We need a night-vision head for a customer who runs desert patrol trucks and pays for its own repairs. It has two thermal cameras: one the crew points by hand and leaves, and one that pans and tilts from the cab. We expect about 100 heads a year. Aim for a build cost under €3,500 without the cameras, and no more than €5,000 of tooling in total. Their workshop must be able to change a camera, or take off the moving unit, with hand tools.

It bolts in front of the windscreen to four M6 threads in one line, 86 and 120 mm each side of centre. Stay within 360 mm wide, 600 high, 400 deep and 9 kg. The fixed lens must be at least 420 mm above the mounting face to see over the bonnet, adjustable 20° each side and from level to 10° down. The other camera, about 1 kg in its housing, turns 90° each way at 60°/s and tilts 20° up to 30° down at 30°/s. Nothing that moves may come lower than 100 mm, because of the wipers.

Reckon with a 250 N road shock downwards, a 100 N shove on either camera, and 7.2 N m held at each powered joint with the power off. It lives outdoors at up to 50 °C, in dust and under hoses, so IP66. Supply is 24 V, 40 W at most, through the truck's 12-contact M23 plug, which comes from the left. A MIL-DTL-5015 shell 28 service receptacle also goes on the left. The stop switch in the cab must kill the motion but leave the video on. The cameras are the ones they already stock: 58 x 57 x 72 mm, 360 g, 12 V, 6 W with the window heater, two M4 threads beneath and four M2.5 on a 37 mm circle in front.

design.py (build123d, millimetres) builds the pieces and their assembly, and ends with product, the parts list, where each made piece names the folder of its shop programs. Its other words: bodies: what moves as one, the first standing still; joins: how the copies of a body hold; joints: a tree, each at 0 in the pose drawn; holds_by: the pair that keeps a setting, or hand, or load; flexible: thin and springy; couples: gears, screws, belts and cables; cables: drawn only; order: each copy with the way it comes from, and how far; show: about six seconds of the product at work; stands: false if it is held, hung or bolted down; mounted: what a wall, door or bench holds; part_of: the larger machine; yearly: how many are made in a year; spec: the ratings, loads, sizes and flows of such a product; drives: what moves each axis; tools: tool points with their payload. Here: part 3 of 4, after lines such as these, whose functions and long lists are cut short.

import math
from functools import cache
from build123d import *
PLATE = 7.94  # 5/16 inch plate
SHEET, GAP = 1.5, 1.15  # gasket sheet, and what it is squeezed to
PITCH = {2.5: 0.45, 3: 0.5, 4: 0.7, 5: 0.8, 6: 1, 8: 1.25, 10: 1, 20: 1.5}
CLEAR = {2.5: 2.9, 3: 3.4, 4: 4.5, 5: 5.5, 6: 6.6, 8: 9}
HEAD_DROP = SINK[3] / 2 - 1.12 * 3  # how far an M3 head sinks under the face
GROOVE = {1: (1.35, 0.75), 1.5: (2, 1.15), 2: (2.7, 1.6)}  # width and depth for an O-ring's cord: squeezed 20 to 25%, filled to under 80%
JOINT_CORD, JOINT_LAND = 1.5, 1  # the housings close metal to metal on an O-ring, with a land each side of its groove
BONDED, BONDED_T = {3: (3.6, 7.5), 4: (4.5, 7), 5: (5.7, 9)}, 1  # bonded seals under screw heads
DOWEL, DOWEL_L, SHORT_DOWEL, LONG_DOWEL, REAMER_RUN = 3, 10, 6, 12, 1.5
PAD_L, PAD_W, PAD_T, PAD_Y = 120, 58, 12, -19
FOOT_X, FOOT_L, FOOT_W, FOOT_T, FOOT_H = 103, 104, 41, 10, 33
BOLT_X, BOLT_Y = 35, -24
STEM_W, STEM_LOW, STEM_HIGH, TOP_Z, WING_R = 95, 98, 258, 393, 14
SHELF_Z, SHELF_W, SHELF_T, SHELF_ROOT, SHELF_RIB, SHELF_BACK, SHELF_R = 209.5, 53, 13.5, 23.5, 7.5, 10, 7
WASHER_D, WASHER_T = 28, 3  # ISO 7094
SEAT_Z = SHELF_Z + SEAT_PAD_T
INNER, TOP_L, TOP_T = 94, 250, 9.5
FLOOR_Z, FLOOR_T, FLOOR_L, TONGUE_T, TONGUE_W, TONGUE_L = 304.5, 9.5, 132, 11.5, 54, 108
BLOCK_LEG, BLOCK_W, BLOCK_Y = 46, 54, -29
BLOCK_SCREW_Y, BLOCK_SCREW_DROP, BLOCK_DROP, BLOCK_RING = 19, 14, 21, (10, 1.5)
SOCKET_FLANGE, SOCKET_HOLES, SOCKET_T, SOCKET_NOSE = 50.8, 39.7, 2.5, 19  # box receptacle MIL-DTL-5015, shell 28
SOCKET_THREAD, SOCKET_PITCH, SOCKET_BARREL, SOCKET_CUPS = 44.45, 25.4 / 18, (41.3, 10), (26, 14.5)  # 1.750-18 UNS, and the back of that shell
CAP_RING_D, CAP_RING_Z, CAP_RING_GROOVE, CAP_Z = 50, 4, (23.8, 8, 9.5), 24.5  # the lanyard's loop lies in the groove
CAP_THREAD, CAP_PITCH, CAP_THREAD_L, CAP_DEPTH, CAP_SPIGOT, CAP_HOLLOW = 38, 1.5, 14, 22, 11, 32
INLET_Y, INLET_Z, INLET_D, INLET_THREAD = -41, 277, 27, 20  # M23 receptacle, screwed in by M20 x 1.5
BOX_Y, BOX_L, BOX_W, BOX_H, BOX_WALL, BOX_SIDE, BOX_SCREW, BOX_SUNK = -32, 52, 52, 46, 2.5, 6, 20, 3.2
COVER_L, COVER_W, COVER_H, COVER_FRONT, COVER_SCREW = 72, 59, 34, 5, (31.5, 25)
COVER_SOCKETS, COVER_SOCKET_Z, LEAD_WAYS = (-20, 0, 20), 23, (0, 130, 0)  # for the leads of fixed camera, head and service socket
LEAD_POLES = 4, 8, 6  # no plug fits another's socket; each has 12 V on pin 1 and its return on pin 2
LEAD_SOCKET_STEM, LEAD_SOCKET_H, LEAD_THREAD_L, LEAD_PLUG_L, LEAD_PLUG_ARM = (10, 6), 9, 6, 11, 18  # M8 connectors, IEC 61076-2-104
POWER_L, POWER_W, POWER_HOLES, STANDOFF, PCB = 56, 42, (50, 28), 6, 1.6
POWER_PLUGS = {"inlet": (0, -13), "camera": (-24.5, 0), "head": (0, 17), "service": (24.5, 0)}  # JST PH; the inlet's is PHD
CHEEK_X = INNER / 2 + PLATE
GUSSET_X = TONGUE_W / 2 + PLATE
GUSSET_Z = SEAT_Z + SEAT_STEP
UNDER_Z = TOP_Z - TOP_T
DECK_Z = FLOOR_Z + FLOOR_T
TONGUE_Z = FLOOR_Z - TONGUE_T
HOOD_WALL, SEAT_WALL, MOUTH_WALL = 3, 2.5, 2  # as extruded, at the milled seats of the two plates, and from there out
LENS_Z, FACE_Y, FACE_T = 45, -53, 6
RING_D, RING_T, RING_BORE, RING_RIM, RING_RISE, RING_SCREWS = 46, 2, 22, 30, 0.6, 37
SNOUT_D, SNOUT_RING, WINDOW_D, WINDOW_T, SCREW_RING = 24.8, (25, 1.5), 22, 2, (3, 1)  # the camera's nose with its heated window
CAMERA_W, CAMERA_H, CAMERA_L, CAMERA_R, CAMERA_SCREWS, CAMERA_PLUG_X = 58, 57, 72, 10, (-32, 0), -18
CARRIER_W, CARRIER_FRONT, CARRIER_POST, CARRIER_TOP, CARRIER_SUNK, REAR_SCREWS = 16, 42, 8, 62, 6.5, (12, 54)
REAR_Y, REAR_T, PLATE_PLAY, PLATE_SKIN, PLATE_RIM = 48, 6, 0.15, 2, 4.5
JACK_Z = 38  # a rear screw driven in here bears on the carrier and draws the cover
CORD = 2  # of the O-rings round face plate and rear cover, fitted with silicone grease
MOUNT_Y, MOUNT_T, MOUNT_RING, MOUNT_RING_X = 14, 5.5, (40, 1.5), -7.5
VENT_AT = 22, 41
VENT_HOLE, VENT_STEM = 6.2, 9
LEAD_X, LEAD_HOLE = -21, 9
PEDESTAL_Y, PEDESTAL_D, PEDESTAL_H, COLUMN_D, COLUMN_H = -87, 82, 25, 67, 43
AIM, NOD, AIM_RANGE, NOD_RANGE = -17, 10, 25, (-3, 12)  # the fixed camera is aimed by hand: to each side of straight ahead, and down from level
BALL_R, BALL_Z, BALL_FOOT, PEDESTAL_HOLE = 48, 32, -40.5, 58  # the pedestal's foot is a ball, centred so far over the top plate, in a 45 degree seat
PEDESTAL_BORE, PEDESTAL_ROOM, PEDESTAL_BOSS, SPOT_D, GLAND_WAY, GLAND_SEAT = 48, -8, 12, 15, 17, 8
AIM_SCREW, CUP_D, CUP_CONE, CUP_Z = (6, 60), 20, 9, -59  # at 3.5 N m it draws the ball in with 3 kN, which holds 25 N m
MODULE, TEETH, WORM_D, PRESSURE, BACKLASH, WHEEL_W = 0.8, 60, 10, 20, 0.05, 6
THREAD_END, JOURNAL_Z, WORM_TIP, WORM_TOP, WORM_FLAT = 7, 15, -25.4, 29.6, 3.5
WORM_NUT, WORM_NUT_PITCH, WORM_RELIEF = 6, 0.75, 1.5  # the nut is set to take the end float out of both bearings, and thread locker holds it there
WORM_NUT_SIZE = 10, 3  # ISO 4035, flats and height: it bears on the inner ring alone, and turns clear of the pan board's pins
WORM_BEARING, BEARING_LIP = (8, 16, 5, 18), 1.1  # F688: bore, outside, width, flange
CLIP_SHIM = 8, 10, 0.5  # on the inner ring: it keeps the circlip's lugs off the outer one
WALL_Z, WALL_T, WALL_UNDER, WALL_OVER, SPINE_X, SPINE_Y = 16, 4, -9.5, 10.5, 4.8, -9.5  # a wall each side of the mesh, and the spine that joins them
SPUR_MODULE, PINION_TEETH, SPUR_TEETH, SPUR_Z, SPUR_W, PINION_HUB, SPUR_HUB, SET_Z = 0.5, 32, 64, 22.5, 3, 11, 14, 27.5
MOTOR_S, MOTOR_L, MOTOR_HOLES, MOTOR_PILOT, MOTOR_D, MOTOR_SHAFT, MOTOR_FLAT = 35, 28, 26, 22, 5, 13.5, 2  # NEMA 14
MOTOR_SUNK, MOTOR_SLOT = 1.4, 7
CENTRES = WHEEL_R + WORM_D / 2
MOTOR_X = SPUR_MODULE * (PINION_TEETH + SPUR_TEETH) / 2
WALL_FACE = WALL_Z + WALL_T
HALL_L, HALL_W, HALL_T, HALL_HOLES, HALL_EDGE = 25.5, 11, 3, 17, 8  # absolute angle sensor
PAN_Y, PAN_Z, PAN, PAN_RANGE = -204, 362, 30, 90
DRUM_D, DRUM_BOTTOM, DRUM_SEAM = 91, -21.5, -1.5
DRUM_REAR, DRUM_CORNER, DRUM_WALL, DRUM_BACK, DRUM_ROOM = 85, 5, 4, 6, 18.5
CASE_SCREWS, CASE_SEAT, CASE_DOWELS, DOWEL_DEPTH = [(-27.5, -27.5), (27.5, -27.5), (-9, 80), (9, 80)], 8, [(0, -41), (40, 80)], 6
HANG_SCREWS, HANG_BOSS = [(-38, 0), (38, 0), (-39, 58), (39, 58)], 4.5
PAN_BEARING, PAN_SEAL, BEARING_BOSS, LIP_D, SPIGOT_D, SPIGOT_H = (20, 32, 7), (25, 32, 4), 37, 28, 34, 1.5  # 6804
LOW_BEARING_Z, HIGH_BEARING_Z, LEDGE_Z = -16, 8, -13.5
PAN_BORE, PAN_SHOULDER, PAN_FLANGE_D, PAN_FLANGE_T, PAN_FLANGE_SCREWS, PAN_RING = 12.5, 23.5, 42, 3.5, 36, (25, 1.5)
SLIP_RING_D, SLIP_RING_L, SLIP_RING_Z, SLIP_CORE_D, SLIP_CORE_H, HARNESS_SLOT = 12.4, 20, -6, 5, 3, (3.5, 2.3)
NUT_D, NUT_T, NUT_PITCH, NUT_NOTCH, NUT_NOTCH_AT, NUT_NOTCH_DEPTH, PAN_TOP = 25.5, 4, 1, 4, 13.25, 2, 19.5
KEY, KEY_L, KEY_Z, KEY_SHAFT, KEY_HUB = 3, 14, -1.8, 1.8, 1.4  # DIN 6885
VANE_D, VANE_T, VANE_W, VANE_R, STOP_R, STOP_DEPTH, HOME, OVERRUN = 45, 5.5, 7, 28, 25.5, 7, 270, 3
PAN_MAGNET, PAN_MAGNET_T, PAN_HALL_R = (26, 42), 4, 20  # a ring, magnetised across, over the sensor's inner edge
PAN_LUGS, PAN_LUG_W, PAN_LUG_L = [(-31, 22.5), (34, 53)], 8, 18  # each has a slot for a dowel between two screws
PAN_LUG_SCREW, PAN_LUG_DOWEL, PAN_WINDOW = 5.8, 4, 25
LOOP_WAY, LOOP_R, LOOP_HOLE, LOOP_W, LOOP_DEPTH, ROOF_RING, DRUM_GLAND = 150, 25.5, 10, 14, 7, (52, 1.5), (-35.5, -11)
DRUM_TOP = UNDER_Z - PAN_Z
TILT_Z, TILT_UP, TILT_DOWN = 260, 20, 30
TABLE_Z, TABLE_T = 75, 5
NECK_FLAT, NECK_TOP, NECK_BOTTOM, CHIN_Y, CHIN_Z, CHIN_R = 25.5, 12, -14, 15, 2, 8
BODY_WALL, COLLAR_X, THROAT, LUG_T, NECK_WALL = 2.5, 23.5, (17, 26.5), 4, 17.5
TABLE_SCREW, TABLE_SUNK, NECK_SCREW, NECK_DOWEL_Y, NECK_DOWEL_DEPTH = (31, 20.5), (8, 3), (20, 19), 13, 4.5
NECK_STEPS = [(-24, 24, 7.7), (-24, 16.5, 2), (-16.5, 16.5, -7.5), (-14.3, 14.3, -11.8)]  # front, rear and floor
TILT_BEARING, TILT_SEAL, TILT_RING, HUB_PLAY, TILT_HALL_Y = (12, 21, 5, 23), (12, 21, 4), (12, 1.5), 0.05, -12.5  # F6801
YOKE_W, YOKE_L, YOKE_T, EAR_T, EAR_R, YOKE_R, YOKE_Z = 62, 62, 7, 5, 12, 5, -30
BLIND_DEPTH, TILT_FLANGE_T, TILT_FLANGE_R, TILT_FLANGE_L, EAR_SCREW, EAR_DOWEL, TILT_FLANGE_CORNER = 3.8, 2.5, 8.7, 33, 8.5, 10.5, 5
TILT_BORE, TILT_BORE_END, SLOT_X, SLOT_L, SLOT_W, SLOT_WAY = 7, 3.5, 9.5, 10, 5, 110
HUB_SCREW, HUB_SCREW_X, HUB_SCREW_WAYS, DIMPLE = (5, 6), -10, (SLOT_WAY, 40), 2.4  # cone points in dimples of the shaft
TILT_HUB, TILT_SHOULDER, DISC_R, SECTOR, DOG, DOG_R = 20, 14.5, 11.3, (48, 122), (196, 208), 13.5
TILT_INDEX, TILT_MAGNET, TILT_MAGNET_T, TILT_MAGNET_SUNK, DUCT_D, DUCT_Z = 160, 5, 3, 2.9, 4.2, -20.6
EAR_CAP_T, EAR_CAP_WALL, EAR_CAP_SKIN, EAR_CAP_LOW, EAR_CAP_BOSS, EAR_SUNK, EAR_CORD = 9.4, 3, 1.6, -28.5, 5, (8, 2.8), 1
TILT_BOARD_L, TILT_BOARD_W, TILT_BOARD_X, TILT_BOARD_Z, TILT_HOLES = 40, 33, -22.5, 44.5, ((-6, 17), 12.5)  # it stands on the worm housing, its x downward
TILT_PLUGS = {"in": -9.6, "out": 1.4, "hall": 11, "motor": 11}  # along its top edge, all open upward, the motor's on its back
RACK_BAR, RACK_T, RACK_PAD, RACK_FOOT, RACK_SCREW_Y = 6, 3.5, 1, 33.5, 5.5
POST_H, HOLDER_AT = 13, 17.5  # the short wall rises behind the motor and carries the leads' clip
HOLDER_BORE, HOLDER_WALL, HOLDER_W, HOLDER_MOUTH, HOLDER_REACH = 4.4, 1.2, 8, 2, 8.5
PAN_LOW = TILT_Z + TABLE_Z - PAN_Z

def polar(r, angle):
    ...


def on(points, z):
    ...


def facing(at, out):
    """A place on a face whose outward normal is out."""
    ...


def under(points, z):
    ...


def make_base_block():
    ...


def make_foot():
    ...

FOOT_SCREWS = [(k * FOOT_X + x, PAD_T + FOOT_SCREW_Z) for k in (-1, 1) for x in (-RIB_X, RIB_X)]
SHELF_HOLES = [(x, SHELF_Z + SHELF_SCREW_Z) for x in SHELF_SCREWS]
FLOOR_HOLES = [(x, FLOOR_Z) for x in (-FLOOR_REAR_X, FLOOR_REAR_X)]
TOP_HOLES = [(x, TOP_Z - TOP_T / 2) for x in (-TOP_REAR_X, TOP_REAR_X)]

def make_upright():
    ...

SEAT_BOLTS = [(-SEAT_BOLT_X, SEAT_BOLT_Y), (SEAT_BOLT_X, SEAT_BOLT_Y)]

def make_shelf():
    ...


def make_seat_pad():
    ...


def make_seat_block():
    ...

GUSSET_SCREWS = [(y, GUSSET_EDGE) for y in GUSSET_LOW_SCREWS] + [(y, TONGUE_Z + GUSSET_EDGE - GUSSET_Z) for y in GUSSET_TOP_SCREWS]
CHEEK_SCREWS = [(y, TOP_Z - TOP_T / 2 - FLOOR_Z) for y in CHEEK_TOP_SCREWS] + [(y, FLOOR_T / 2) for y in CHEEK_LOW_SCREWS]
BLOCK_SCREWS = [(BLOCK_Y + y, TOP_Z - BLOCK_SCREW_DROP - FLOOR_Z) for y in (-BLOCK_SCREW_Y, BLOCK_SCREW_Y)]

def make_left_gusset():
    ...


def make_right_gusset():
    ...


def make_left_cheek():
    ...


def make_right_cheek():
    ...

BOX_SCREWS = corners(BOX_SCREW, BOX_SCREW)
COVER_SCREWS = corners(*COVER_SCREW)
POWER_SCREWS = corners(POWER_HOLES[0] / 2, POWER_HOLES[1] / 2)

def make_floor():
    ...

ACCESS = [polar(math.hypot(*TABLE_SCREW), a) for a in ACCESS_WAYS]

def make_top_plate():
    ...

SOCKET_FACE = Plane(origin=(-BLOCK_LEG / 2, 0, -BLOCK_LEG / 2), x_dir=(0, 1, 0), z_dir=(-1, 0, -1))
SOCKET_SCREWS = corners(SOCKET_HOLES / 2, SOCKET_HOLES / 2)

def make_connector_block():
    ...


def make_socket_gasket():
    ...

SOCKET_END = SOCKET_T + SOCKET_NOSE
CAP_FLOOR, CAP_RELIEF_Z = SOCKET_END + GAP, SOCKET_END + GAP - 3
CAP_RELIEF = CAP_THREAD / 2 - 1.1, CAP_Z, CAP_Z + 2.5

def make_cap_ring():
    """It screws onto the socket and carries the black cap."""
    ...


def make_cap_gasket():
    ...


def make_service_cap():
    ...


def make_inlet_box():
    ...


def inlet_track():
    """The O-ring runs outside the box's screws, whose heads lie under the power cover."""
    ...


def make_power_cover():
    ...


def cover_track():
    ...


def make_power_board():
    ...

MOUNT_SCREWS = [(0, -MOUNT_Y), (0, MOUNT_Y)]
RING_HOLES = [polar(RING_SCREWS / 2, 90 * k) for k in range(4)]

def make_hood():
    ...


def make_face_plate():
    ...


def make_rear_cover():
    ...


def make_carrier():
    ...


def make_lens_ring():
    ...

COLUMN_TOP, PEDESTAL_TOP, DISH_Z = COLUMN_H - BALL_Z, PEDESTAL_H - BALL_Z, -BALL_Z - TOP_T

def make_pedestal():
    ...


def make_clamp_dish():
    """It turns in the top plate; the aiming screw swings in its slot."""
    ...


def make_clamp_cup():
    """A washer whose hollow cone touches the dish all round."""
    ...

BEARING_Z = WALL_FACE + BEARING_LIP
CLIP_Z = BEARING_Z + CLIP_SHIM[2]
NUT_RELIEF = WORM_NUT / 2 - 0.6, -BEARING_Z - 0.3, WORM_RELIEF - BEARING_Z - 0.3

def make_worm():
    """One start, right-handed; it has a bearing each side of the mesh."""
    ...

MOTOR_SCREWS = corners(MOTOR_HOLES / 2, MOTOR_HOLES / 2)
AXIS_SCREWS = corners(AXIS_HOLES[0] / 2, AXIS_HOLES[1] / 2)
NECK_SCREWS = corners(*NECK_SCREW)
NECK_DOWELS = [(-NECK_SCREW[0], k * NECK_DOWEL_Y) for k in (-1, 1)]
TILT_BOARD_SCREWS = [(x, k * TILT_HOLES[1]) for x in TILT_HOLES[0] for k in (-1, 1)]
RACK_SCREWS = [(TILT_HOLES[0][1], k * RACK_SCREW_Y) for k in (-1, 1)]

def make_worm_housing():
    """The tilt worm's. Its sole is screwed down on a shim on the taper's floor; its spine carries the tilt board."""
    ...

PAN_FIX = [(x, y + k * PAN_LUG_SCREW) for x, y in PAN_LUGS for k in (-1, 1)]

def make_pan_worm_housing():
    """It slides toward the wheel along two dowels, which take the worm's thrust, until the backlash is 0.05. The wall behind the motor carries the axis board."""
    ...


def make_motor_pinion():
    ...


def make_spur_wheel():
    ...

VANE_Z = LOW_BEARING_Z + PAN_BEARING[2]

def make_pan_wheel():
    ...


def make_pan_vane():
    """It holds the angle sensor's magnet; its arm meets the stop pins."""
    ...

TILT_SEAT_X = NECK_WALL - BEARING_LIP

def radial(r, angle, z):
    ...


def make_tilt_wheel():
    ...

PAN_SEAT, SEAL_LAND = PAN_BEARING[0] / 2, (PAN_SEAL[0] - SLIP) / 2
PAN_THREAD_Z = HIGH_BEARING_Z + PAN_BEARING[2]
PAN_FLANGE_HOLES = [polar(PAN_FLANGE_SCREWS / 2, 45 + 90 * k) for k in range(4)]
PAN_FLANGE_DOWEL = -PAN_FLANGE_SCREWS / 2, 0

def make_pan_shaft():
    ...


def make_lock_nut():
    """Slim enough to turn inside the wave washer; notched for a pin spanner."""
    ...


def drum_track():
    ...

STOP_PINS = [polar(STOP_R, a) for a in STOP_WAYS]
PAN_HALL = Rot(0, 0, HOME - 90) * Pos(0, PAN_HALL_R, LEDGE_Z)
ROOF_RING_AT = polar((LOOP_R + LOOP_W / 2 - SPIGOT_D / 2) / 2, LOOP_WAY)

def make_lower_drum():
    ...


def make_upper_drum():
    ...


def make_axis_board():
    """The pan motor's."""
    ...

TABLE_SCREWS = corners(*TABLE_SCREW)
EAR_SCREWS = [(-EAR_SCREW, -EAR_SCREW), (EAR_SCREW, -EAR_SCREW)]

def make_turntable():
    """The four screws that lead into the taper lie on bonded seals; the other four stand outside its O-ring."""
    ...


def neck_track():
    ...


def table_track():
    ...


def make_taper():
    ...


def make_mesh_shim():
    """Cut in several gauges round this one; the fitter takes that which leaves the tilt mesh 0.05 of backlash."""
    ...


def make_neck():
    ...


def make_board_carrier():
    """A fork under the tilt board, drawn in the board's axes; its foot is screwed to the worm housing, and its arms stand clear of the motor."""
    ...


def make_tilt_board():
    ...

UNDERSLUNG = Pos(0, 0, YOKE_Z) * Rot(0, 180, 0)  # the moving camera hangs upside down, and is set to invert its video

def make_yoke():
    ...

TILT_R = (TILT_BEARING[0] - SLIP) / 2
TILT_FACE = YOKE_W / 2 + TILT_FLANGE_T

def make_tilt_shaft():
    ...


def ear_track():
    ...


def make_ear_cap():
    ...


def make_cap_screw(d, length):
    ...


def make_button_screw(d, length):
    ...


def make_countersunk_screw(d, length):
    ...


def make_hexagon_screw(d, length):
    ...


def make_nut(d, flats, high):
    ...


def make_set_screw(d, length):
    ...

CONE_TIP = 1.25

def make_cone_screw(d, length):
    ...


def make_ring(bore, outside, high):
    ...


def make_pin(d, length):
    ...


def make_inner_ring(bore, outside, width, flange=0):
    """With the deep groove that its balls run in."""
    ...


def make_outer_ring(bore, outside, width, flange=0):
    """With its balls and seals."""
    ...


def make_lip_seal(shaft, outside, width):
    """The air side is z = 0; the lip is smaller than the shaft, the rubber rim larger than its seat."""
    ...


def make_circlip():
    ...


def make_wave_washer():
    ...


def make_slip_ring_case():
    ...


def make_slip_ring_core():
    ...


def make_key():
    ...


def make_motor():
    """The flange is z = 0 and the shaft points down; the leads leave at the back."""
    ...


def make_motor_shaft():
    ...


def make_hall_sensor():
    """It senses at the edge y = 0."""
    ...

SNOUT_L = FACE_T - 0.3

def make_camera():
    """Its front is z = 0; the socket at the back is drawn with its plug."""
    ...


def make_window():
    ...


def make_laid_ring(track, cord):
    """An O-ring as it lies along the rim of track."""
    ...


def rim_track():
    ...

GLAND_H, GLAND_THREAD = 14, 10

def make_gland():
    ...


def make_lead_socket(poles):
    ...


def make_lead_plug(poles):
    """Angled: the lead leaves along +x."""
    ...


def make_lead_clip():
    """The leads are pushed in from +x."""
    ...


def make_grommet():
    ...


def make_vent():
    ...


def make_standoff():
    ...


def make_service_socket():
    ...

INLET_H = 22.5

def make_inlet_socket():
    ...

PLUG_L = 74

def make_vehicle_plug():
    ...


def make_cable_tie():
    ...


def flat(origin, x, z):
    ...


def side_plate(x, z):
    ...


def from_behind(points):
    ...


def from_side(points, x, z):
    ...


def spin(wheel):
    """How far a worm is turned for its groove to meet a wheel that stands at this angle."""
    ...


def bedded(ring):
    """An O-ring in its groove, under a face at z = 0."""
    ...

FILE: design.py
def laid(track, face, into, cord=JOINT_CORD):
    """The O-ring of a joint_groove."""
    return Pos(0, 0, face + into * GROOVE[cord][1] / 2) * make_laid_ring(track, cord)


FLIP = Rot(180, 0, 0)
ON_SEAL = Pos(0, 0, BONDED_T)
SQUEEZE = Pos(0, 0, (GAP - SHEET) / 2)
DRUM = Pos(0, PAN_Y, PAN_Z)
SPINDLE = DRUM * Rot(0, 0, PAN)
HEAD = Pos(0, PAN_Y, TILT_Z) * Rot(0, 0, PAN)
TRUNNION = HEAD * side_plate(0, 0)
DISH = Pos(0, PEDESTAL_Y, TOP_Z + BALL_Z) * Rot(0, 0, AIM)
PEDESTAL = DISH * Rot(NOD, 0, 0)
CAMERAS = [PEDESTAL * Pos(0, 0, COLUMN_TOP), HEAD * UNDERSLUNG]
FORWARD = Rot(90, 0, 0)
LENSES = [c * Pos(0, FACE_Y, LENS_Z) * FORWARD for c in CAMERAS]
CARTRIDGES = [DRUM * flat((0, CENTRES, 0), (0, 1, 0), (1, 0, 0)), HEAD * flat((0, 0, CENTRES), (0, 0, 1), (0, 1, 0))]
SPINS = [spin(PAN + HOME), spin(0)]
WORMS = [c * Rot(0, 0, a) for c, a in zip(CARTRIDGES, SPINS)]
MOTORS = [c * Pos(MOTOR_X, 0, 0) for c in CARTRIDGES]
PINIONS = [m * Rot(0, 0, (180 - SPUR_TEETH * a) / PINION_TEETH) for m, a in zip(MOTORS, SPINS)]
WORM_SEATS = [Pos(0, 0, BEARING_Z) * FLIP, Pos(0, 0, -BEARING_Z)]
TILT_SEATS = [TRUNNION * Pos(0, 0, -TILT_SEAT_X) * FLIP, TRUNNION * Pos(0, 0, TILT_SEAT_X)]
PAN_RACK = MOTORS[0] * Pos(0, 0, -WALL_FACE) * FLIP
PAN_BOARD = PAN_RACK * Pos(0, 0, STANDOFF)
TILT_BOARD = HEAD * flat((TILT_BOARD_X, 0, TILT_BOARD_Z), (0, 0, -1), (-1, 0, 0))
HOLDER = CARTRIDGES[1] * Pos(HOLDER_AT, 0, -WALL_FACE) * FLIP
HALLS = [DRUM * PAN_HALL, HEAD * Pos(0, TILT_HALL_Y, NECK_STEPS[1][2]) * Rot(0, 0, 180)]
TABLE_HEADS = on(PAN_FLANGE_HOLES, TABLE_Z + TABLE_T - TABLE_SUNK[1])
HUB_SCREW_R = TILT_R - DIMPLE + CONE_TIP / 2 + HUB_SCREW[1]
BLOCK = Pos(-CHEEK_X, BLOCK_Y, TOP_Z)
SERVICE = BLOCK * SOCKET_FACE.location * Pos(0, 0, GAP)
INLET = flat((-BOX_L / 2, INLET_Y, INLET_Z), (0, 0, -1), (-1, 0, 0))
REAR_HEADS = [facing((0, REAR_Y + REAR_T, z), (0, 1, 0)) for z in (*REAR_SCREWS, JACK_Z)]
EAR_HEADS = on(EAR_SCREWS, YOKE_W / 2 + EAR_CAP_T - EAR_SUNK[1])
DECK = Pos(0, BOX_Y, DECK_Z)
POWER = DECK * Pos(0, 0, STANDOFF)
LEAD_SOCKETS = [DECK * flat((x, -COVER_W / 2, COVER_SOCKET_Z), (0, 0, 1), (0, -1, 0)) * Rot(0, 0, a) for x, a in zip(COVER_SOCKETS, LEAD_WAYS)]
LEAD_PLUGS = [s * Pos(0, 0, LEAD_SOCKET_H) for s in LEAD_SOCKETS]
GLANDS = [facing((-INNER / 2, BLOCK_Y, TOP_Z - BLOCK_DROP), (1, 0, 0)),
          CAMERAS[0] * Pos(LEAD_X, 0, -GLAND_SEAT) * FLIP,
          DRUM * flat((DRUM_GLAND[0], DRUM_REAR, DRUM_GLAND[1]), (0, 0, 1), (0, 1, 0))]


def each(part, *places):
    """Copies of a part at every combination of the places, the first outermost."""
    found = [Location()]
    for some in places:
        some = some if isinstance(some, list) else [some]
        found = [a * (b if isinstance(b, Location) else Pos(*b)) for a in found for b in some]
    return [place * part for place in found]


if __name__ == "__main__":
    assembly = Compound(children=[
        *each(make_base_block(), [(-FOOT_X, 0, 0), (FOOT_X, 0, 0)]),  # Base block
        *each(make_foot(), [(-FOOT_X, 0, PAD_T), (FOOT_X, 0, PAD_T)]),  # Foot
        *each(make_button_screw(8, 20), [(k * FOOT_X + x, BOLT_Y, PAD_T + FOOT_T) for k in (-1, 1) for x in (-BOLT_X, BOLT_X)]),  # Foot bolt
        Pos(0, PLATE, 0) * FORWARD * make_upright(),  # Upright-1
        *each(make_cap_screw(5, 16), from_behind(FOOT_SCREWS + SHELF_HOLES + FLOOR_HOLES)),  # Upright screw
        *each(make_cap_screw(4, 16), from_behind(TOP_HOLES)),  # Top screw
        Pos(0, 0, SHELF_Z) * make_shelf(),  # Shelf-1
        Pos(0, 0, SHELF_Z) * make_seat_pad(),  # Seat pad-1
        Pos(0, 0, SEAT_Z) * make_seat_block(),  # Seat block-1
        *each(make_ring(CLEAR[8], WASHER_D, WASHER_T), under(SEAT_BOLTS, SHELF_Z - SHELF_T)),  # Seat washer
        *each(make_button_screw(8, 30), under(SEAT_BOLTS, SHELF_Z - SHELF_T - WASHER_T)),  # Seat bolt

        side_plate(-GUSSET_X, GUSSET_Z) * make_left_gusset(),  # Left gusset-1
        side_plate(TONGUE_W / 2, GUSSET_Z) * make_right_gusset(),  # Right gusset-1
        *each(make_cap_screw(4, 12), from_side(GUSSET_SCREWS, GUSSET_X, GUSSET_Z)),  # Gusset screw
        Pos(0, 0, FLOOR_Z) * make_floor(),  # Floor-1
        side_plate(-CHEEK_X, FLOOR_Z) * make_left_cheek(),  # Left cheek-1
        side_plate(INNER / 2, FLOOR_Z) * make_right_cheek(),  # Right cheek-1
        *each(make_cap_screw(4, 12), from_side(CHEEK_SCREWS, CHEEK_X, FLOOR_Z)),  # Cheek screw
        Pos(0, 0, UNDER_Z) * make_top_plate(),  # Top plate-1
        *each(make_set_screw(8, 8), Pos(0, PAN_Y, TOP_Z), on(ACCESS, 0)),  # Access plug
        BLOCK * facing((0, 0, -BLOCK_DROP), (-1, 0, 0)) * bedded(BLOCK_RING),  # Block seal-1
        BLOCK * make_connector_block(),  # Connector block-1
        *each(make_cap_screw(4, 16), [facing((-INNER / 2, y, FLOOR_Z + z), (1, 0, 0)) for y, z in BLOCK_SCREWS]),  # Block screw
        SERVICE * Pos(0, 0, -GAP) * SQUEEZE * make_socket_gasket(),  # Socket gasket-1
        SERVICE * make_service_socket(),  # Service socket-1
        *each(make_cap_screw(3, 8), SERVICE, on(SOCKET_SCREWS, SOCKET_T)),  # Socket screw
        SERVICE * Pos(0, 0, SOCKET_END) * SQUEEZE * make_cap_gasket(),  # Cap gasket-1
        SERVICE * make_cap_ring(),  # Cap ring-1
        SERVICE * Pos(0, 0, CAP_Z) * make_service_cap(),  # Service cap-1
        Pos(0, BOX_Y, TONGUE_Z) * make_inlet_box(),  # Inlet box-1
        Pos(0, BOX_Y, 0) * laid(inlet_track(), TONGUE_Z, 1),  # Inlet gasket-1
        *each(make_cap_screw(3, 25), DECK, on(BOX_SCREWS, -BOX_SUNK)),  # Inlet screw
        INLET * make_inlet_socket(),  # Inlet socket-1
        INLET * Pos(0, 0, INLET_H) * make_vehicle_plug(),  # Vehicle plug-1
        INLET * Pos(0, 0, INLET_H + PLUG_L - 4) * make_cable_tie(),  # Cable tie-1
        *each(make_standoff(), [DECK * Pos(*p) for p in POWER_SCREWS] + [PAN_RACK * Pos(*p) for p in AXIS_SCREWS]),  # Standoff
        POWER * make_power_board(),  # Power board-1
        *each(make_button_screw(2.5, 5), POWER, on(POWER_SCREWS, PCB)),  # Power board screw
        DECK * laid(cover_track(), 0, -1),  # Cover gasket-1
        DECK * make_power_cover(),  # Power cover-1
        *each(make_cap_screw(3, 40), DECK, on(COVER_SCREWS, COVER_H)),  # Cover screw
        LEAD_SOCKETS[0] * make_lead_socket(LEAD_POLES[0]),  # Camera lead socket-1
        LEAD_SOCKETS[1] * make_lead_socket(LEAD_POLES[1]),  # Lead socket-1
        LEAD_SOCKETS[2] * make_lead_socket(LEAD_POLES[2]),  # Service lead socket-1
        LEAD_PLUGS[0] * make_lead_plug(LEAD_POLES[0]),  # Camera lead plug-1
        LEAD_PLUGS[1] * make_lead_plug(LEAD_POLES[1]),  # Lead plug-1
        LEAD_PLUGS[2] * make_lead_plug(LEAD_POLES[2]),  # Service lead plug-1
        *each(make_gland(), GLANDS),  # Gland
        PEDESTAL * make_pedestal(),  # Pedestal-1
        DISH * make_clamp_dish(),  # Clamp dish-1
        PEDESTAL * make_clamp_cup(),  # Clamp cup-1
        PEDESTAL * Pos(0, 0, CUP_Z) * FLIP * make_hexagon_screw(*AIM_SCREW),  # Aiming screw-1
        *each(make_hood(), CAMERAS),  # Hood
        *each(bedded(MOUNT_RING), CAMERAS, Pos(MOUNT_RING_X, 0)),  # Mount seal
        *each(make_ring(*BONDED[5], BONDED_T), CAMERAS, under(MOUNT_SCREWS, -MOUNT_T)),  # Mount washer
        *each(make_hexagon_screw(5, 20), CAMERAS, under(MOUNT_SCREWS, -MOUNT_T), ON_SEAL),  # Mount screw
        *each(make_vent(), CAMERAS, under([VENT_AT], 0)),  # Vent
        *each(make_nut(6, 10, 5.2), CAMERAS, on([VENT_AT], HOOD_WALL)),  # Vent nut
        *each(make_carrier(), CAMERAS),  # Carrier
        *each(make_camera(), LENSES, Pos(0, 0, -FACE_T)),  # Camera
        *each(make_cap_screw(4, 12), CAMERAS, under([(0, y) for y in CAMERA_SCREWS], HOOD_WALL + CARRIER_SUNK)),  # Camera screw
        *each(make_face_plate(), LENSES, Pos(0, -LENS_Z, -FACE_T)),  # Face plate
        *each(bedded(SCREW_RING), LENSES, under(RING_HOLES, -FACE_T)),  # Face seal
        *each(bedded(SNOUT_RING), LENSES, Pos(0, 0, -FACE_T) * FLIP),  # Window gasket
        *each(make_window(), LENSES, Pos(0, 0, SNOUT_L - FACE_T - WINDOW_T)),  # Window
        *each(make_lens_ring(), LENSES),  # Lens ring
        *each(make_button_screw(2.5, 12), LENSES, on(RING_HOLES, RING_T)),  # Ring screw
        *each(make_rear_cover(), CAMERAS, Pos(0, REAR_Y + REAR_T, 0) * FORWARD),  # Rear cover
        *each(make_ring(*BONDED[4], BONDED_T), CAMERAS, REAR_HEADS),  # Rear washer
        *each(make_button_screw(4, 12), CAMERAS, REAR_HEADS[:2], ON_SEAL),  # Rear screw
        *each(make_button_screw(4, 6), CAMERAS, REAR_HEADS[2], ON_SEAL),  # Blanking screw
        *each(make_laid_ring(rim_track(), CORD), CAMERAS, [(0, FACE_Y + FACE_T / 2, 0), (0, REAR_Y + REAR_T / 2, 0)], FORWARD),  # Rim seal
        CARTRIDGES[0] * make_pan_worm_housing(),  # Pan worm housing-1
        CARTRIDGES[1] * make_worm_housing(),  # Worm housing-1
        *each(make_outer_ring(*WORM_BEARING), CARTRIDGES, WORM_SEATS),  # Worm bearing outer
        *each(make_inner_ring(*WORM_BEARING), WORMS, WORM_SEATS),  # Worm bearing inner
        *each(make_worm(), WORMS),  # Worm
        *each(make_ring(*CLIP_SHIM), WORMS, Pos(0, 0, BEARING_Z)),  # Circlip shim
        *each(make_circlip(), WORMS, Pos(0, 0, CLIP_Z)),  # Circlip
        *each(make_nut(WORM_NUT, *WORM_NUT_SIZE), WORMS, Pos(0, 0, -BEARING_Z) * FLIP),  # Worm nut
        *each(make_spur_wheel(), WORMS),  # Spur wheel
        *each(make_set_screw(3, 3), WORMS, facing((WORM_FLAT + 3, 0, SET_Z), (1, 0, 0))),  # Set screw
        *each(make_motor_pinion(), PINIONS),  # Motor pinion
        *each(make_set_screw(3, 3), PINIONS, facing((MOTOR_FLAT + 3, 0, SET_Z), (1, 0, 0))),  # Pinion screw
        *each(make_motor(), MOTORS, Pos(0, 0, WALL_Z) * FLIP),  # Motor
        *each(make_motor_shaft(), PINIONS, Pos(0, 0, WALL_Z) * FLIP),  # Motor shaft
        *each(make_button_screw(3, 6), MOTORS, on(MOTOR_SCREWS, WALL_FACE - MOTOR_SUNK)),  # Motor screw
        *each(make_cap_screw(3, 8), DRUM, on(PAN_FIX, SPINE_Y)),  # Cartridge screw
        *each(make_pin(DOWEL, DOWEL_L), DRUM, on(PAN_LUGS, LEDGE_Z - PAN_LUG_DOWEL)),  # Cartridge dowel
        PAN_BOARD * make_axis_board(),  # Axis board-1
        TILT_BOARD * make_tilt_board(),  # Tilt board-1
        *each(make_button_screw(2.5, 5), [PAN_BOARD * Pos(*p, PCB) for p in AXIS_SCREWS] + [TILT_BOARD * Pos(*p, PCB) for p in TILT_BOARD_SCREWS]),  # Axis board screw
        *each(make_hall_sensor(), HALLS),  # Hall sensor
        *each(make_button_screw(2.5, 6), HALLS, [(x, HALL_EDGE, HALL_T) for x in (-HALL_HOLES / 2, HALL_HOLES / 2)]),  # Hall screw
        DRUM * Pos(*ROOF_RING_AT, DRUM_TOP) * bedded(ROOF_RING),  # Roof gasket-1
        *each(make_countersunk_screw(5, 16), Pos(0, PAN_Y, TOP_Z), on(HANG_SCREWS, 0)),  # Hanging screw
        DRUM * make_upper_drum(),  # Upper drum-1
        DRUM * Pos(*polar(LOOP_R, LOOP_WAY), DRUM_ROOM) * make_grommet(),  # Grommet-1
        DRUM * laid(drum_track(), DRUM_SEAM, -1),  # Drum gasket-1
        DRUM * make_lower_drum(),  # Lower drum-1
        *each(make_cap_screw(4, 16), DRUM, on(CASE_SCREWS, DRUM_SEAM + CASE_SEAT)),  # Drum screw
        *each(make_pin(DOWEL, DOWEL_L), DRUM, on(CASE_DOWELS, DRUM_SEAM - DOWEL_DEPTH)),  # Drum dowel
        *each(make_pin(DOWEL, DOWEL_L), DRUM, on(STOP_PINS, VANE_Z - STOP_DEPTH)),  # Stop pin
        DRUM * Pos(0, 0, DRUM_BOTTOM) * make_lip_seal(*PAN_SEAL),  # Pan seal-1
        *each(make_outer_ring(*PAN_BEARING), DRUM, [(0, 0, LOW_BEARING_Z), (0, 0, HIGH_BEARING_Z)]),  # Pan bearing outer
        *each(make_inner_ring(*PAN_BEARING), SPINDLE, [(0, 0, LOW_BEARING_Z), (0, 0, HIGH_BEARING_Z)]),  # Pan bearing inner
        DRUM * Pos(0, 0, PAN_THREAD_Z) * make_wave_washer(),  # Wave washer-1
        SPINDLE * make_pan_shaft(),  # Pan shaft-1
        SPINDLE * Pos(0, 0, SLIP_RING_Z) * make_slip_ring_case(),  # Slip ring case-1
        DRUM * Pos(0, 0, SLIP_RING_Z) * make_slip_ring_core(),  # Slip ring core-1
        SPINDLE * Pos(*PAN_FLANGE_DOWEL, PAN_LOW - PAN_FLANGE_T) * make_pin(DOWEL, SHORT_DOWEL),  # Flange dowel-1
        SPINDLE * Rot(0, 0, HOME) * flat((PAN_SEAT - KEY_SHAFT, 0, KEY_Z), (0, 0, 1), (1, 0, 0)) * make_key(),  # Key-1
        SPINDLE * Rot(0, 0, HOME) * Pos(0, 0, VANE_Z) * make_pan_vane(),  # Pan vane-1
        SPINDLE * Pos(0, 0, VANE_Z + 0.5) * make_ring(*PAN_MAGNET, PAN_MAGNET_T),  # Pan magnet-1
        SPINDLE * Rot(0, 0, HOME) * make_pan_wheel(),  # Pan wheel-1
        SPINDLE * Pos(0, 0, PAN_THREAD_Z) * make_lock_nut(),  # Lock nut-1
        HEAD * Pos(0, 0, TABLE_Z) * FLIP * bedded(PAN_RING),  # Table seal-1
        HEAD * Pos(0, 0, TABLE_Z) * make_turntable(),  # Turntable-1
        *each(make_ring(*BONDED[3], BONDED_T), HEAD, TABLE_HEADS),  # Flange washer
        *each(make_button_screw(3, 6), HEAD, TABLE_HEADS, ON_SEAL),  # Flange screw
        *each(make_countersunk_screw(3, 12), HEAD, on(TABLE_SCREWS, TABLE_Z + TABLE_T - HEAD_DROP)),  # Table screw
        TILT_BOARD * make_board_carrier(),  # Board carrier-1
        *each(make_countersunk_screw(3, 10), TILT_BOARD, on(RACK_SCREWS, -RACK_PAD - HEAD_DROP)),  # Carrier screw
        HOLDER * make_lead_clip(),  # Lead clip-1
        HOLDER * Pos(0, 0, HOLDER_WALL) * make_button_screw(3, 5),  # Clip screw-1
        HEAD * Pos(0, 0, NECK_TOP + LUG_T) * make_mesh_shim(),  # Mesh shim-1
        HEAD * laid(table_track(), TABLE_Z, 1),  # Table gasket-1
        HEAD * make_taper(),  # Taper-1
        *each(make_cap_screw(3, 14), HEAD, on(NECK_SCREWS, CENTRES + WALL_UNDER)),  # Neck screw
        *each(make_pin(DOWEL, LONG_DOWEL), HEAD, on(NECK_DOWELS, NECK_TOP - NECK_DOWEL_DEPTH)),  # Neck dowel
        HEAD * laid(neck_track(), NECK_TOP, 1),  # Neck gasket-1
        HEAD * make_neck(),  # Neck-1
        *each(make_outer_ring(*TILT_BEARING), TILT_SEATS),  # Tilt bearing outer
        *each(make_inner_ring(*TILT_BEARING), TILT_SEATS),  # Tilt bearing inner
        *each(make_lip_seal(*TILT_SEAL), TILT_SEATS, Pos(0, 0, NECK_FLAT - TILT_SEAT_X) * FLIP),  # Tilt seal
        TRUNNION * make_tilt_wheel(),  # Tilt wheel-1
        TRUNNION * radial(DISC_R - TILT_MAGNET_SUNK, TILT_INDEX, 0) * make_pin(TILT_MAGNET, TILT_MAGNET_T),  # Tilt magnet-1
        TRUNNION * make_tilt_shaft(),  # Tilt shaft-1
        *each(make_cone_screw(*HUB_SCREW), TRUNNION, [radial(HUB_SCREW_R, a, HUB_SCREW_X) for a in HUB_SCREW_WAYS]),  # Hub screw
        TRUNNION * Pos(0, -EAR_DOWEL, TILT_FACE - SHORT_DOWEL) * make_pin(DOWEL, SHORT_DOWEL),  # Ear dowel-1
        HEAD * make_yoke(),  # Yoke-1
        TRUNNION * Pos(0, 0, YOKE_W / 2) * bedded(TILT_RING),  # Ear seal-1
        TRUNNION * laid(ear_track(), YOKE_W / 2, 1, EAR_CORD),  # Ear gasket-1
        TRUNNION * Pos(0, 0, YOKE_W / 2) * make_ear_cap(),  # Ear cap-1
        *each(make_ring(*BONDED[3], BONDED_T), TRUNNION, EAR_HEADS),  # Ear washer
        *each(make_button_screw(3, 10), TRUNNION, EAR_HEADS, ON_SEAL),  # Ear screw
    ])


# ---- Words for the product's lists
def copies(name, first=1, last=None):
    return [f"{name}-{n}" for n in range(first, (last or first) + 1)]


def share(k, **counts):
    """The copies that belong to the first (0) or second (1) of two like units."""
    return [c for name, n in counts.items() for c in copies(name.replace("_", " "), k * n + 1, k * n + n)]


def point(place, *at):
    return [round(v, 2) for v in (place * Pos(*at)).position]


def way(place, *along):
    return [round(v, 4) for v in (place * Pos(*along)).position - place.position]


WORLD = Location()
X, Y, Z, LEFT, FRONT, BELOW = (1, 0, 0), (0, 1, 0), (0, 0, 1), (-1, 0, 0), (0, -1, 0), (0, 0, -1)


def put(names, side=None, travel=30, place=WORLD):
    step = {"put": names if isinstance(names, list) else [names]}
    return step | {"from": way(place, *side), "travel": travel} if side else step


def fit(names, place, *moves):
    return put(names) | {"path": [way(place, *m) for m in moves]}


def group(name, *steps):
    return {"group": name, "steps": list(steps)}


def made(material, finish, *names, **words):
    return {n: {"folder": n.lower().replace(" ", "_"), "material": material, "finish": finish, **words} for n in names}


def thread(d, start, end, male=False, pitch=None):
    return {"male": male, "d": d, "pitch": pitch or PITCH[d], "from": list(start), "to": list(end)}


def along_z(d, z0, z1, male=False, pitch=None, at=(0, 0)):
    return thread(d, (*at, z0), (*at, z1), male, pitch)


def screws(standard, finish, **sizes):
    return {n.replace("_", " "): {"bought": f"{standard} {size}", "finish": finish} for n, size in sizes.items()}


def black_stainless(standard, **sizes):
    return {n: piece | {"material": "stainless steel 304"} for n, piece in screws(standard, "blackened steel", **sizes).items()}


def o_rings(**sizes):
    return {n.replace("_", " "): {"bought": "ORING {}x{}".format(*size), "material": "rubber EPDM", "finish": "black rubber"} for n, size in sizes.items()}


def laid_rings(cord, **tracks):
    """Each is the ring of a whole bore that is stretched a little in its groove."""
    return {n.replace("_", " "): {"bought": f"O-ring {math.floor(track.wire().length / math.pi - cord)} x {cord} EPDM", "material": "rubber EPDM", "finish": "black rubber"}
            for n, track in tracks.items()}


def bonded_seals(**sizes):
    return {n.replace("_", " "): {"bought": "bonded seal M{}, {} x {} x 1, stainless ring, EPDM lip".format(d, *BONDED[d]), "material": "stainless steel 304", "finish": STEEL}
            for n, d in sizes.items()}


def bearing(name, bought, grams):
    return {f"{name} {ring}": {"bought": bought, "finish": "steel", "grams": grams * part} for ring, part in (("outer", 0.7), ("inner", 0.3))}


def cable(d, *runs, finish="black rubber"):
    """Each run is a body, a place, and points there; a point of six numbers has a heading."""
    through = [[body, point(place, *p[:3])] + ([way(place, *p[3:])] if len(p) > 3 else []) for body, place, *points in runs for p in points]
    return {"d": d, "finish": finish, "through": through}


def through_gland(k, inward=False, body="frame"):
    ends = [(0, 0, -GLAND_THREAD, 0, 0, 1), (0, 0, GLAND_H, 0, 0, 1)]
    return (body, GLANDS[k], *([(*p[:5], -1) for p in ends[::-1]] if inward else ends))


def at_tilt_socket(name, height, heading):
    """A lead's end in the plug on the tilt board's top edge."""
    return ("pan", TILT_BOARD, (-TILT_BOARD_L / 2 - 1, TILT_PLUGS[name], height, heading, 0, 0))


def lead_pair(name, poles, amps):
    d, length = LEAD_SOCKET_STEM
    return {f"{name} socket": {"bought": f"M8 panel socket, {poles} contacts, {amps} A, IP67, M10 x 1 stem with O-ring, leads with JST PH plug", "finish": "nickel", "grams": 8,
                               "threads": [along_z(d, 0, -length, True), along_z(8, LEAD_SOCKET_H, LEAD_SOCKET_H - LEAD_THREAD_L, pitch=1)]},
            f"{name} plug": {"bought": f"M8 angled overmoulded cable plug, {poles} contacts, {amps} A, IP67", "finish": "black rubber", "grams": 7,
                             "threads": [along_z(8, 0, 0.2 - LEAD_THREAD_L, True, 1)]}}


def from_plug(k):
    return ("frame", LEAD_PLUGS[k], (LEAD_PLUG_ARM, 0, LEAD_PLUG_L, *X))


def socket_lead(k, name):
    return cable(2.6, ("frame", LEAD_SOCKETS[k], (0, 0, -LEAD_SOCKET_STEM[1], *BELOW)), ("frame", POWER, (*POWER_PLUGS[name], PH_TOP, *BELOW)))


def cartridge_steps(k):
    c = CARTRIDGES[k]
    racks = ([put(copies("Standoff", 5, 8), BELOW, 15, c), put("Axis board-1", BELOW, 15, c), put(share(0, Axis_board_screw=4), BELOW, 15, c)],
             [put("Board carrier-1", FRONT, 15, c), put(copies("Carrier screw", 1, 2), FRONT, 20, c), put("Tilt board-1", FRONT, 15, c),
              put(share(1, Axis_board_screw=4), FRONT, 15, c), put("Lead clip-1", BELOW, 15, c), put("Clip screw-1", BELOW, 15, c)])
    return group(f"cartridge {k + 1}", put(HOUSINGS[k]), put(rings("Worm bearing", 2 * k + 1), Z, 15, c), put(share(k, Worm=1), BELOW, 60, c),
                 put(share(k, Circlip_shim=1), Z, 15, c), put(share(k, Circlip=1), Z, 15, c),
                 put(rings("Worm bearing", 2 * k + 2), BELOW, 15, c), put(share(k, Worm_nut=1), BELOW, 10, c),
                 fit(share(k, Motor=1, Motor_shaft=1), c, (0, 0, -2.5), (45, 0, 0)), put(share(k, Motor_screw=4), Z, 20, c),
                 put(share(k, Spur_wheel=1), Z, 15, c), put(share(k, Set_screw=1), X, 15, WORMS[k]),
                 put(share(k, Motor_pinion=1), Z, 15, c), put(share(k, Pinion_screw=1), X, 15, PINIONS[k]), *racks[k])


def camera_steps(k):
    c = CAMERAS[k]
    seals = share(k, Rim_seal=2)
    return [group(f"eye {k + 1}", put(share(k, Camera=1, Window=1)), put(share(k, Carrier=1), BELOW, 70, c), put(share(k, Camera_screw=2), BELOW, 25, c),
                  put(share(k, Face_seal=4, Window_gasket=1), FRONT, 10, c), put(share(k, Face_plate=1), FRONT, 15, c), put(seals[0], FRONT, 15, c),
                  put(share(k, Lens_ring=1), FRONT, 10, c), put(share(k, Ring_screw=4), FRONT, 15, c)),
            group(f"back {k + 1}", put(share(k, Rear_cover=1)), put(seals[1], Y, 15, c)),
            group(f"camera {k + 1}", put(share(k, Hood=1)), put(share(k, Vent=1), BELOW, 10, c), fit(share(k, Vent_nut=1), c, (0, 0, 7), (0, 40, 0)),
                  put(f"@eye {k + 1}", FRONT, 140, c), put(f"@back {k + 1}", Y, 30, c),
                  put(share(k, Rear_washer=3), Y, 30, c), put(share(k, Rear_screw=2, Blanking_screw=1), Y, 30, c))]


def rings(name, n):
    return [f"{name} outer-{n}", f"{name} inner-{n}"]


ALUMINIUM, TAN, ANODISED, STEEL = "aluminium 6061-T6", "#b39a55 paint", "black anodised", "stainless steel"
MOTOR = "NEMA 14 stepper motor 35 x 28, D shaft 5 x 13.5, 0.12 N m, 1 A, 3.5 ohm, leads from the back with JST GH plug"
CAMERA = "uncooled thermal camera 320 x 240, 12 V 6 W, composite video, germanium window with heater and thermostat"
SLIP_RING = "capsule slip ring 12.4 x 20, 8 ways, 2 A, gold contacts, leads with JST PHD plugs"
AXES, HOUSINGS = ("pan", "tilt"), ["Pan worm housing-1", "Worm housing-1"]
LEADS = "Camera lead", "Lead", "Service lead"
GH_TOP, PH_TOP, SIDE_ENTRY = PCB + 4.5, PCB + 6, PCB + 2.3
CAMERA_UNIT = dict(Hood=1, Mount_seal=1, Mount_washer=2, Mount_screw=2, Vent=1, Vent_nut=1, Carrier=1, Camera=1, Camera_screw=2, Face_plate=1, Window_gasket=1, Window=1, Lens_ring=1,
                   Ring_screw=4, Face_seal=4, Rear_cover=1, Rear_washer=3, Rear_screw=2, Blanking_screw=1, Rim_seal=2)
ROTOR = dict(Worm=1, Worm_bearing_inner=2, Circlip_shim=1, Circlip=1, Worm_nut=1, Spur_wheel=1, Set_screw=1)
PINION = dict(Motor_shaft=1, Motor_pinion=1, Pinion_screw=1)
ALONG_LOOP, ALONG_SLOT = DRUM * Rot(0, 0, LOOP_WAY), TRUNNION * Rot(0, 0, SLOT_WAY)

product = {
    "name": "Pan-tilt thermal camera head for a vehicle",
    "yearly": 100,
    "pieces": {
        **made(ALUMINIUM, TAN, "Foot", "Upright", "Shelf", "Seat block", "Left gusset", "Right gusset", "Floor", "Left cheek", "Right cheek", "Top plate",
               "Connector block", "Pedestal", "Face plate", "Rear cover", "Upper drum", "Lower drum", "Turntable", "Taper", "Neck", "Yoke", "Ear cap"),
        **made("aluminium 6063-T6", TAN, "Hood"),
        **made(ALUMINIUM, ANODISED, "Base block", "Inlet box", "Power cover", "Lens ring", "Clamp dish", "Clamp cup"),
        **made(ALUMINIUM, "aluminium", "Carrier", "Worm housing", "Pan worm housing", "Pan vane", "Board carrier"),
        **made(ALUMINIUM, "#cfc48e anodised", "Cap ring",
               threads=[along_z(SOCKET_THREAD, CAP_RING_Z, CAP_RELIEF_Z, pitch=SOCKET_PITCH), along_z(CAP_THREAD, CAP_RELIEF[2], CAP_Z + CAP_SPIGOT, True, CAP_PITCH)]),
        **made("rubber EPDM", "black rubber", "Socket gasket", "Cap gasket"),  # 50 Shore A
        **made("phenolic laminate", "#9c2f1e plastic", "Seat pad"),
        **made("acetal (POM)", "black plastic", "Service cap", threads=[along_z(CAP_THREAD, 0, CAP_THREAD_L, pitch=CAP_PITCH)]),
        **made("stainless steel 303", STEEL, "Pan shaft", threads=[along_z(PAN_BEARING[0], PAN_THREAD_Z, PAN_TOP, True, NUT_PITCH)]),
        **made("stainless steel 303", STEEL, "Tilt shaft", "Motor pinion"),
        **made("stainless steel 304", STEEL, "Mesh shim"),
        # All four meshes are packed with synthetic worm-gear grease, NLGI 2, -40 to 120 C.
        **made("phosphor bronze", "bronze", "Pan wheel", "Tilt wheel", "Spur wheel"),
        **made("phosphor bronze", "bronze", "Lock nut", threads=[along_z(PAN_BEARING[0], 0, NUT_T, pitch=NUT_PITCH)]),

        **made("case-hardening steel 16MnCr5", "steel", "Worm", threads=[along_z(WORM_NUT, WORM_TIP, NUT_RELIEF[1], True, WORM_NUT_PITCH)]),
        **made("FR4", "green", "Power board", "Axis board", "Tilt board"),
        # Every screw and nut, and the cap on its ring, take medium thread locker.
        **black_stainless("ISO4762", Gusset_screw="M4x12", Cheek_screw="M4x12", Socket_screw="M3x8"),
        **screws("ISO4762", STEEL, Upright_screw="M5x16", Top_screw="M4x16", Block_screw="M4x16", Inlet_screw="M3x25", Cover_screw="M3x40",
                 Camera_screw="M4x12", Cartridge_screw="M3x8", Drum_screw="M4x16", Neck_screw="M3x14"),
        **screws("ISO7380", STEEL, Foot_bolt="M8x20", Power_board_screw="M2.5x5", Ring_screw="M2.5x12", Rear_screw="M4x12",
                 Axis_board_screw="M2.5x5", Hall_screw="M2.5x6", Ear_screw="M3x10", Motor_screw="M3x6", Clip_screw="M3x5", Flange_screw="M3x6", Blanking_screw="M4x6"),
        **black_stainless("ISO7380", Seat_bolt="M8x30"),
        **black_stainless("ISO4017", Mount_screw="M5x20"),  # an open spanner reaches them under the neck
        **screws("ISO4017", STEEL, Aiming_screw="M{}x{}".format(*AIM_SCREW)),
        **screws("ISO10642", STEEL, Hanging_screw="M5x16", Table_screw="M3x12", Carrier_screw="M3x10"),
        **screws("ISO4026", "blackened steel", Set_screw="M3x3", Pinion_screw="M3x3"),
        **screws("ISO4035", STEEL, Worm_nut=f"M{WORM_NUT}x{WORM_NUT_PITCH}"),
        **screws("ISO4026", STEEL, Access_plug="M8x8"),
        **screws("ISO4032", STEEL, Vent_nut="M6"),
        **o_rings(Mount_seal=MOUNT_RING, Face_seal=SCREW_RING, Block_seal=BLOCK_RING, Table_seal=PAN_RING, Ear_seal=TILT_RING, Window_gasket=SNOUT_RING, Roof_gasket=ROOF_RING),
        **laid_rings(JOINT_CORD, Drum_gasket=drum_track(), Table_gasket=table_track(), Neck_gasket=neck_track(), Cover_gasket=cover_track(), Inlet_gasket=inlet_track()),
        **laid_rings(EAR_CORD, Ear_gasket=ear_track()),
        **laid_rings(CORD, Rim_seal=rim_track()),
        **bonded_seals(Mount_washer=5, Rear_washer=4, Ear_washer=3, Flange_washer=3),
        **screws("ISO2338", "steel", Drum_dowel="3x10", Stop_pin="3x10", Cartridge_dowel="3x10", Neck_dowel="3x12", Flange_dowel="3x6", Ear_dowel="3x6"),
        **screws("MAGNET", "nickel", Tilt_magnet="5x3"),  # sintered neodymium N42SH, magnetised along its axis
        **bearing("Worm bearing", "flanged ball bearing F688-2RS 8 x 16 x 5", 4),
        **bearing("Pan bearing", "BEARING 6804", 18),
        **bearing("Tilt bearing", "flanged ball bearing F6801-2RS 12 x 21 x 5", 7),
        "Seat washer": {"bought": "extra large washer ISO 7094 9 x 28 x 3", "material": "stainless steel 304", "finish": "blackened steel"},
        "Hub screw": {"bought": "set screw with cone point ISO 4027 M5 x 6, 45H", "material": "alloy steel 42CrMo4", "finish": "blackened steel",
                      "threads": [along_z(HUB_SCREW[0], 0, (HUB_SCREW[0] - CONE_TIP) / 2 - HUB_SCREW[1], True)]},
        "Wave washer": {"bought": "wave spring washer 31.6 x 26.4 x 0.5, 100 N at 1.6", "material": "spring steel", "finish": "steel", "flexible": True},
        "Pan magnet": {"bought": "ring magnet 42 x 26 x 4, magnetised across, sintered neodymium N42SH", "finish": "nickel", "grams": 25.6},
        "Slip ring case": {"bought": SLIP_RING, "finish": "black plastic", "grams": 6},
        "Slip ring core": {"bought": SLIP_RING, "finish": "black plastic", "grams": 3},
        **lead_pair(LEADS[0], LEAD_POLES[0], 3), **lead_pair(LEADS[1], LEAD_POLES[1], 1.5), **lead_pair(LEADS[2], LEAD_POLES[2], 1.5),
        "Circlip": {"bought": "circlip DIN 471 8 x 0.8", "material": "spring steel", "finish": "blackened steel", "flexible": True},
        "Circlip shim": {"bought": "shim ring {} x {} x {}, hardened".format(*CLIP_SHIM), "material": "spring steel", "finish": "steel"},
        "Lead clip": {"bought": "screw-on cable clip for a 4 mm bundle, M3 hole", "material": "PA6", "finish": "black plastic"},
        "Key": {"bought": "parallel key DIN 6885 A 3 x 3 x 14", "material": "steel C45", "finish": "steel"},
        "Pan seal": {"bought": "shaft seal 25 x 32 x 4 NBR", "material": "rubber NBR", "finish": "black rubber"},
        "Tilt seal": {"bought": "shaft seal 12 x 21 x 4 NBR", "material": "rubber NBR", "finish": "black rubber"},
        "Grommet": {"bought": "rubber grommet for a 10 mm hole, 3 groove", "material": "rubber EPDM", "finish": "black rubber"},
        "Window": {"bought": CAMERA, "material": "glass", "finish": "#15161a paint", "grams": 4},
        "Camera": {"bought": CAMERA, "finish": ANODISED, "grams": 360,
                   "threads": [along_z(2.5, 0, -6, at=p) for p in RING_HOLES]
                   + [thread(4, (0, -CAMERA_H / 2, FACE_Y + FACE_T - y), (0, 6 - CAMERA_H / 2, FACE_Y + FACE_T - y)) for y in CAMERA_SCREWS]},
        "Motor": {"bought": MOTOR, "finish": "blackened steel", "grams": 126, "threads": [along_z(3, 0, 4, at=p) for p in MOTOR_SCREWS]},
        "Motor shaft": {"bought": MOTOR, "finish": "steel", "grams": 4},
        "Hall sensor": {"bought": "flange-mount absolute Hall angle sensor for a magnet off its axis, 12 bit PWM, 5 V 12 mA, lead with JST GH plug", "finish": "black plastic", "grams": 3},
        "Standoff": {"bought": "hexagon standoff M2.5 x 6, male-female", "material": "brass C360", "finish": "nickel",
                     "threads": [along_z(2.5, 0, -6, True), along_z(2.5, STANDOFF, STANDOFF - 4.5)]},
        "Gland": {"bought": "brass cable gland M8 x 1.25, long thread with O-ring, IP68, for 3 to 4 mm", "finish": "nickel", "grams": 7, "threads": [along_z(8, 0, -GLAND_THREAD, True)]},
        "Vent": {"bought": "membrane vent plug M6 with O-ring, IP67", "finish": STEEL, "grams": 3, "threads": [along_z(6, 0, -VENT_STEM, True)]},
        "Service socket": {"bought": "box receptacle MIL-DTL-5015 shell 28, 1.750-18 UNS, IP67 unmated", "finish": "#cfc48e paint", "grams": 70,
                           "threads": [along_z(SOCKET_THREAD, CAP_RING_Z, SOCKET_END, True, SOCKET_PITCH)]},
        "Inlet socket": {"bought": "M23 circular receptacle, 12 contacts, 8 A, IP67, M20 x 1.5 stem with O-ring", "finish": "#5a5a55 paint", "grams": 55,
                         "threads": [along_z(INLET_THREAD, 0, -BOX_SIDE, True), along_z(23, INLET_H, INLET_H + 9, True, 1)]},
        "Vehicle plug": {"bought": "M23 overmoulded cable plug, 12 contacts, 8 A, IP67", "finish": "black rubber", "grams": 85, "threads": [along_z(23, 0, 10, pitch=1)]},
        "Cable tie": {"bought": "cable tie 2.5 x 100", "material": "PA6", "finish": "black plastic", "flexible": True},
    },
    "bodies": {
        "frame": ["Upright-1"],
        "pan": ["Pan shaft-1", "Slip ring case-1", "Flange dowel-1", "Key-1", "Pan vane-1", "Pan magnet-1", "Pan wheel-1", "Lock nut-1", "Table seal-1", "Turntable-1",
                "Board carrier-1", "Tilt board-1", "Lead clip-1", "Clip screw-1", "Mesh shim-1", "Table gasket-1", "Taper-1", "Neck gasket-1", "Neck-1", "Worm housing-1",
                *share(0, Pan_bearing_inner=2, Flange_washer=4, Flange_screw=4, Table_screw=4, Carrier_screw=2, Neck_screw=4, Neck_dowel=2, Tilt_bearing_outer=2, Tilt_seal=2),
                *share(1, Worm_bearing_outer=2, Motor=1, Motor_screw=4, Axis_board_screw=4, Hall_sensor=1, Hall_screw=2)],
        "tilt": ["Yoke-1", "Tilt shaft-1", "Tilt wheel-1", "Ear dowel-1", "Ear seal-1", "Ear gasket-1", "Ear cap-1", "Tilt magnet-1",
                 *share(0, Tilt_bearing_inner=2, Hub_screw=2, Ear_washer=2, Ear_screw=2), *share(1, **CAMERA_UNIT)],
        "dish": ["Clamp dish-1"],
        "fixed camera": ["Pedestal-1", "Gland-2", "Clamp cup-1", "Aiming screw-1", *share(0, **CAMERA_UNIT)],
        **{f"{axis} rotor": share(k, **ROTOR) for k, axis in enumerate(AXES)},
        **{f"{axis} motor": share(k, **PINION) for k, axis in enumerate(AXES)},
    },
    "joins": [
        *[[f"Worm bearing outer-{n + 1}", HOUSINGS[n // 2], "press"] for n in range(4)],
        *[[c, "Lower drum-1", "press"] for c in ["Pan bearing outer-1", "Pan seal-1", *share(0, Drum_dowel=2, Stop_pin=2, Cartridge_dowel=2)]],
        *[[c, "Neck-1", "press"] for c in share(0, Neck_dowel=2, Tilt_seal=2)],
        *[[c, "Neck-1", "glue"] for c in share(0, Tilt_bearing_outer=2)],
        ["Flange dowel-1", "Pan shaft-1", "press"],
        ["Ear dowel-1", "Yoke-1", "press"],
        ["Slip ring case-1", "Pan shaft-1", "glue"],
        ["Pan magnet-1", "Pan vane-1", "glue"],
        ["Tilt magnet-1", "Tilt wheel-1", "glue"],
        ["Cap gasket-1", "Cap ring-1", "glue"],
        ["Cable tie-1", "Vehicle plug-1", "tie"],
    ],
    "joints": [
        {"name": "pan", "type": "hinge", "on": "frame", "moves": "pan", "at": point(DRUM), "axis": list(Z), "range": [-PAN_RANGE - PAN, PAN_RANGE - PAN]},
        {"name": "tilt", "type": "hinge", "on": "pan", "moves": "tilt", "at": point(HEAD), "axis": way(HEAD, *X), "range": [-TILT_UP, TILT_DOWN]},
        *[{"name": f"{axis} {shaft}", "type": "hinge", "on": base, "moves": f"{axis} {shaft}", "at": point(places[k], 0, 0, WALL_Z), "axis": way(places[k], *Z)}
          for k, (axis, base) in enumerate(zip(AXES, ("frame", "pan"))) for shaft, places in (("rotor", CARTRIDGES), ("motor", MOTORS))],
        {"name": "aim", "type": "hinge", "on": "frame", "moves": "dish", "at": point(DISH), "axis": list(Z), "range": [-AIM_RANGE - AIM, AIM_RANGE - AIM],
         "holds_by": ["Clamp dish-1", "Top plate-1"]},
        {"name": "nod", "type": "hinge", "on": "dish", "moves": "fixed camera", "at": point(DISH), "axis": way(DISH, *X), "range": [a - NOD for a in NOD_RANGE],
         "holds_by": ["Clamp cup-1", "Clamp dish-1"]},
    ],
    "couples": [
        {"follows": "pan rotor", "drive": "pan", "ratio": TEETH, "between": ["Worm-1", "Pan wheel-1"]},
        {"follows": "tilt rotor", "drive": "tilt", "ratio": TEETH, "between": ["Worm-2", "Tilt wheel-1"]},
        *[{"follows": f"{axis} motor", "drive": f"{axis} rotor", "ratio": -SPUR_TEETH / PINION_TEETH, "between": share(k, Motor_pinion=1, Spur_wheel=1)} for k, axis in enumerate(AXES)],
    ],
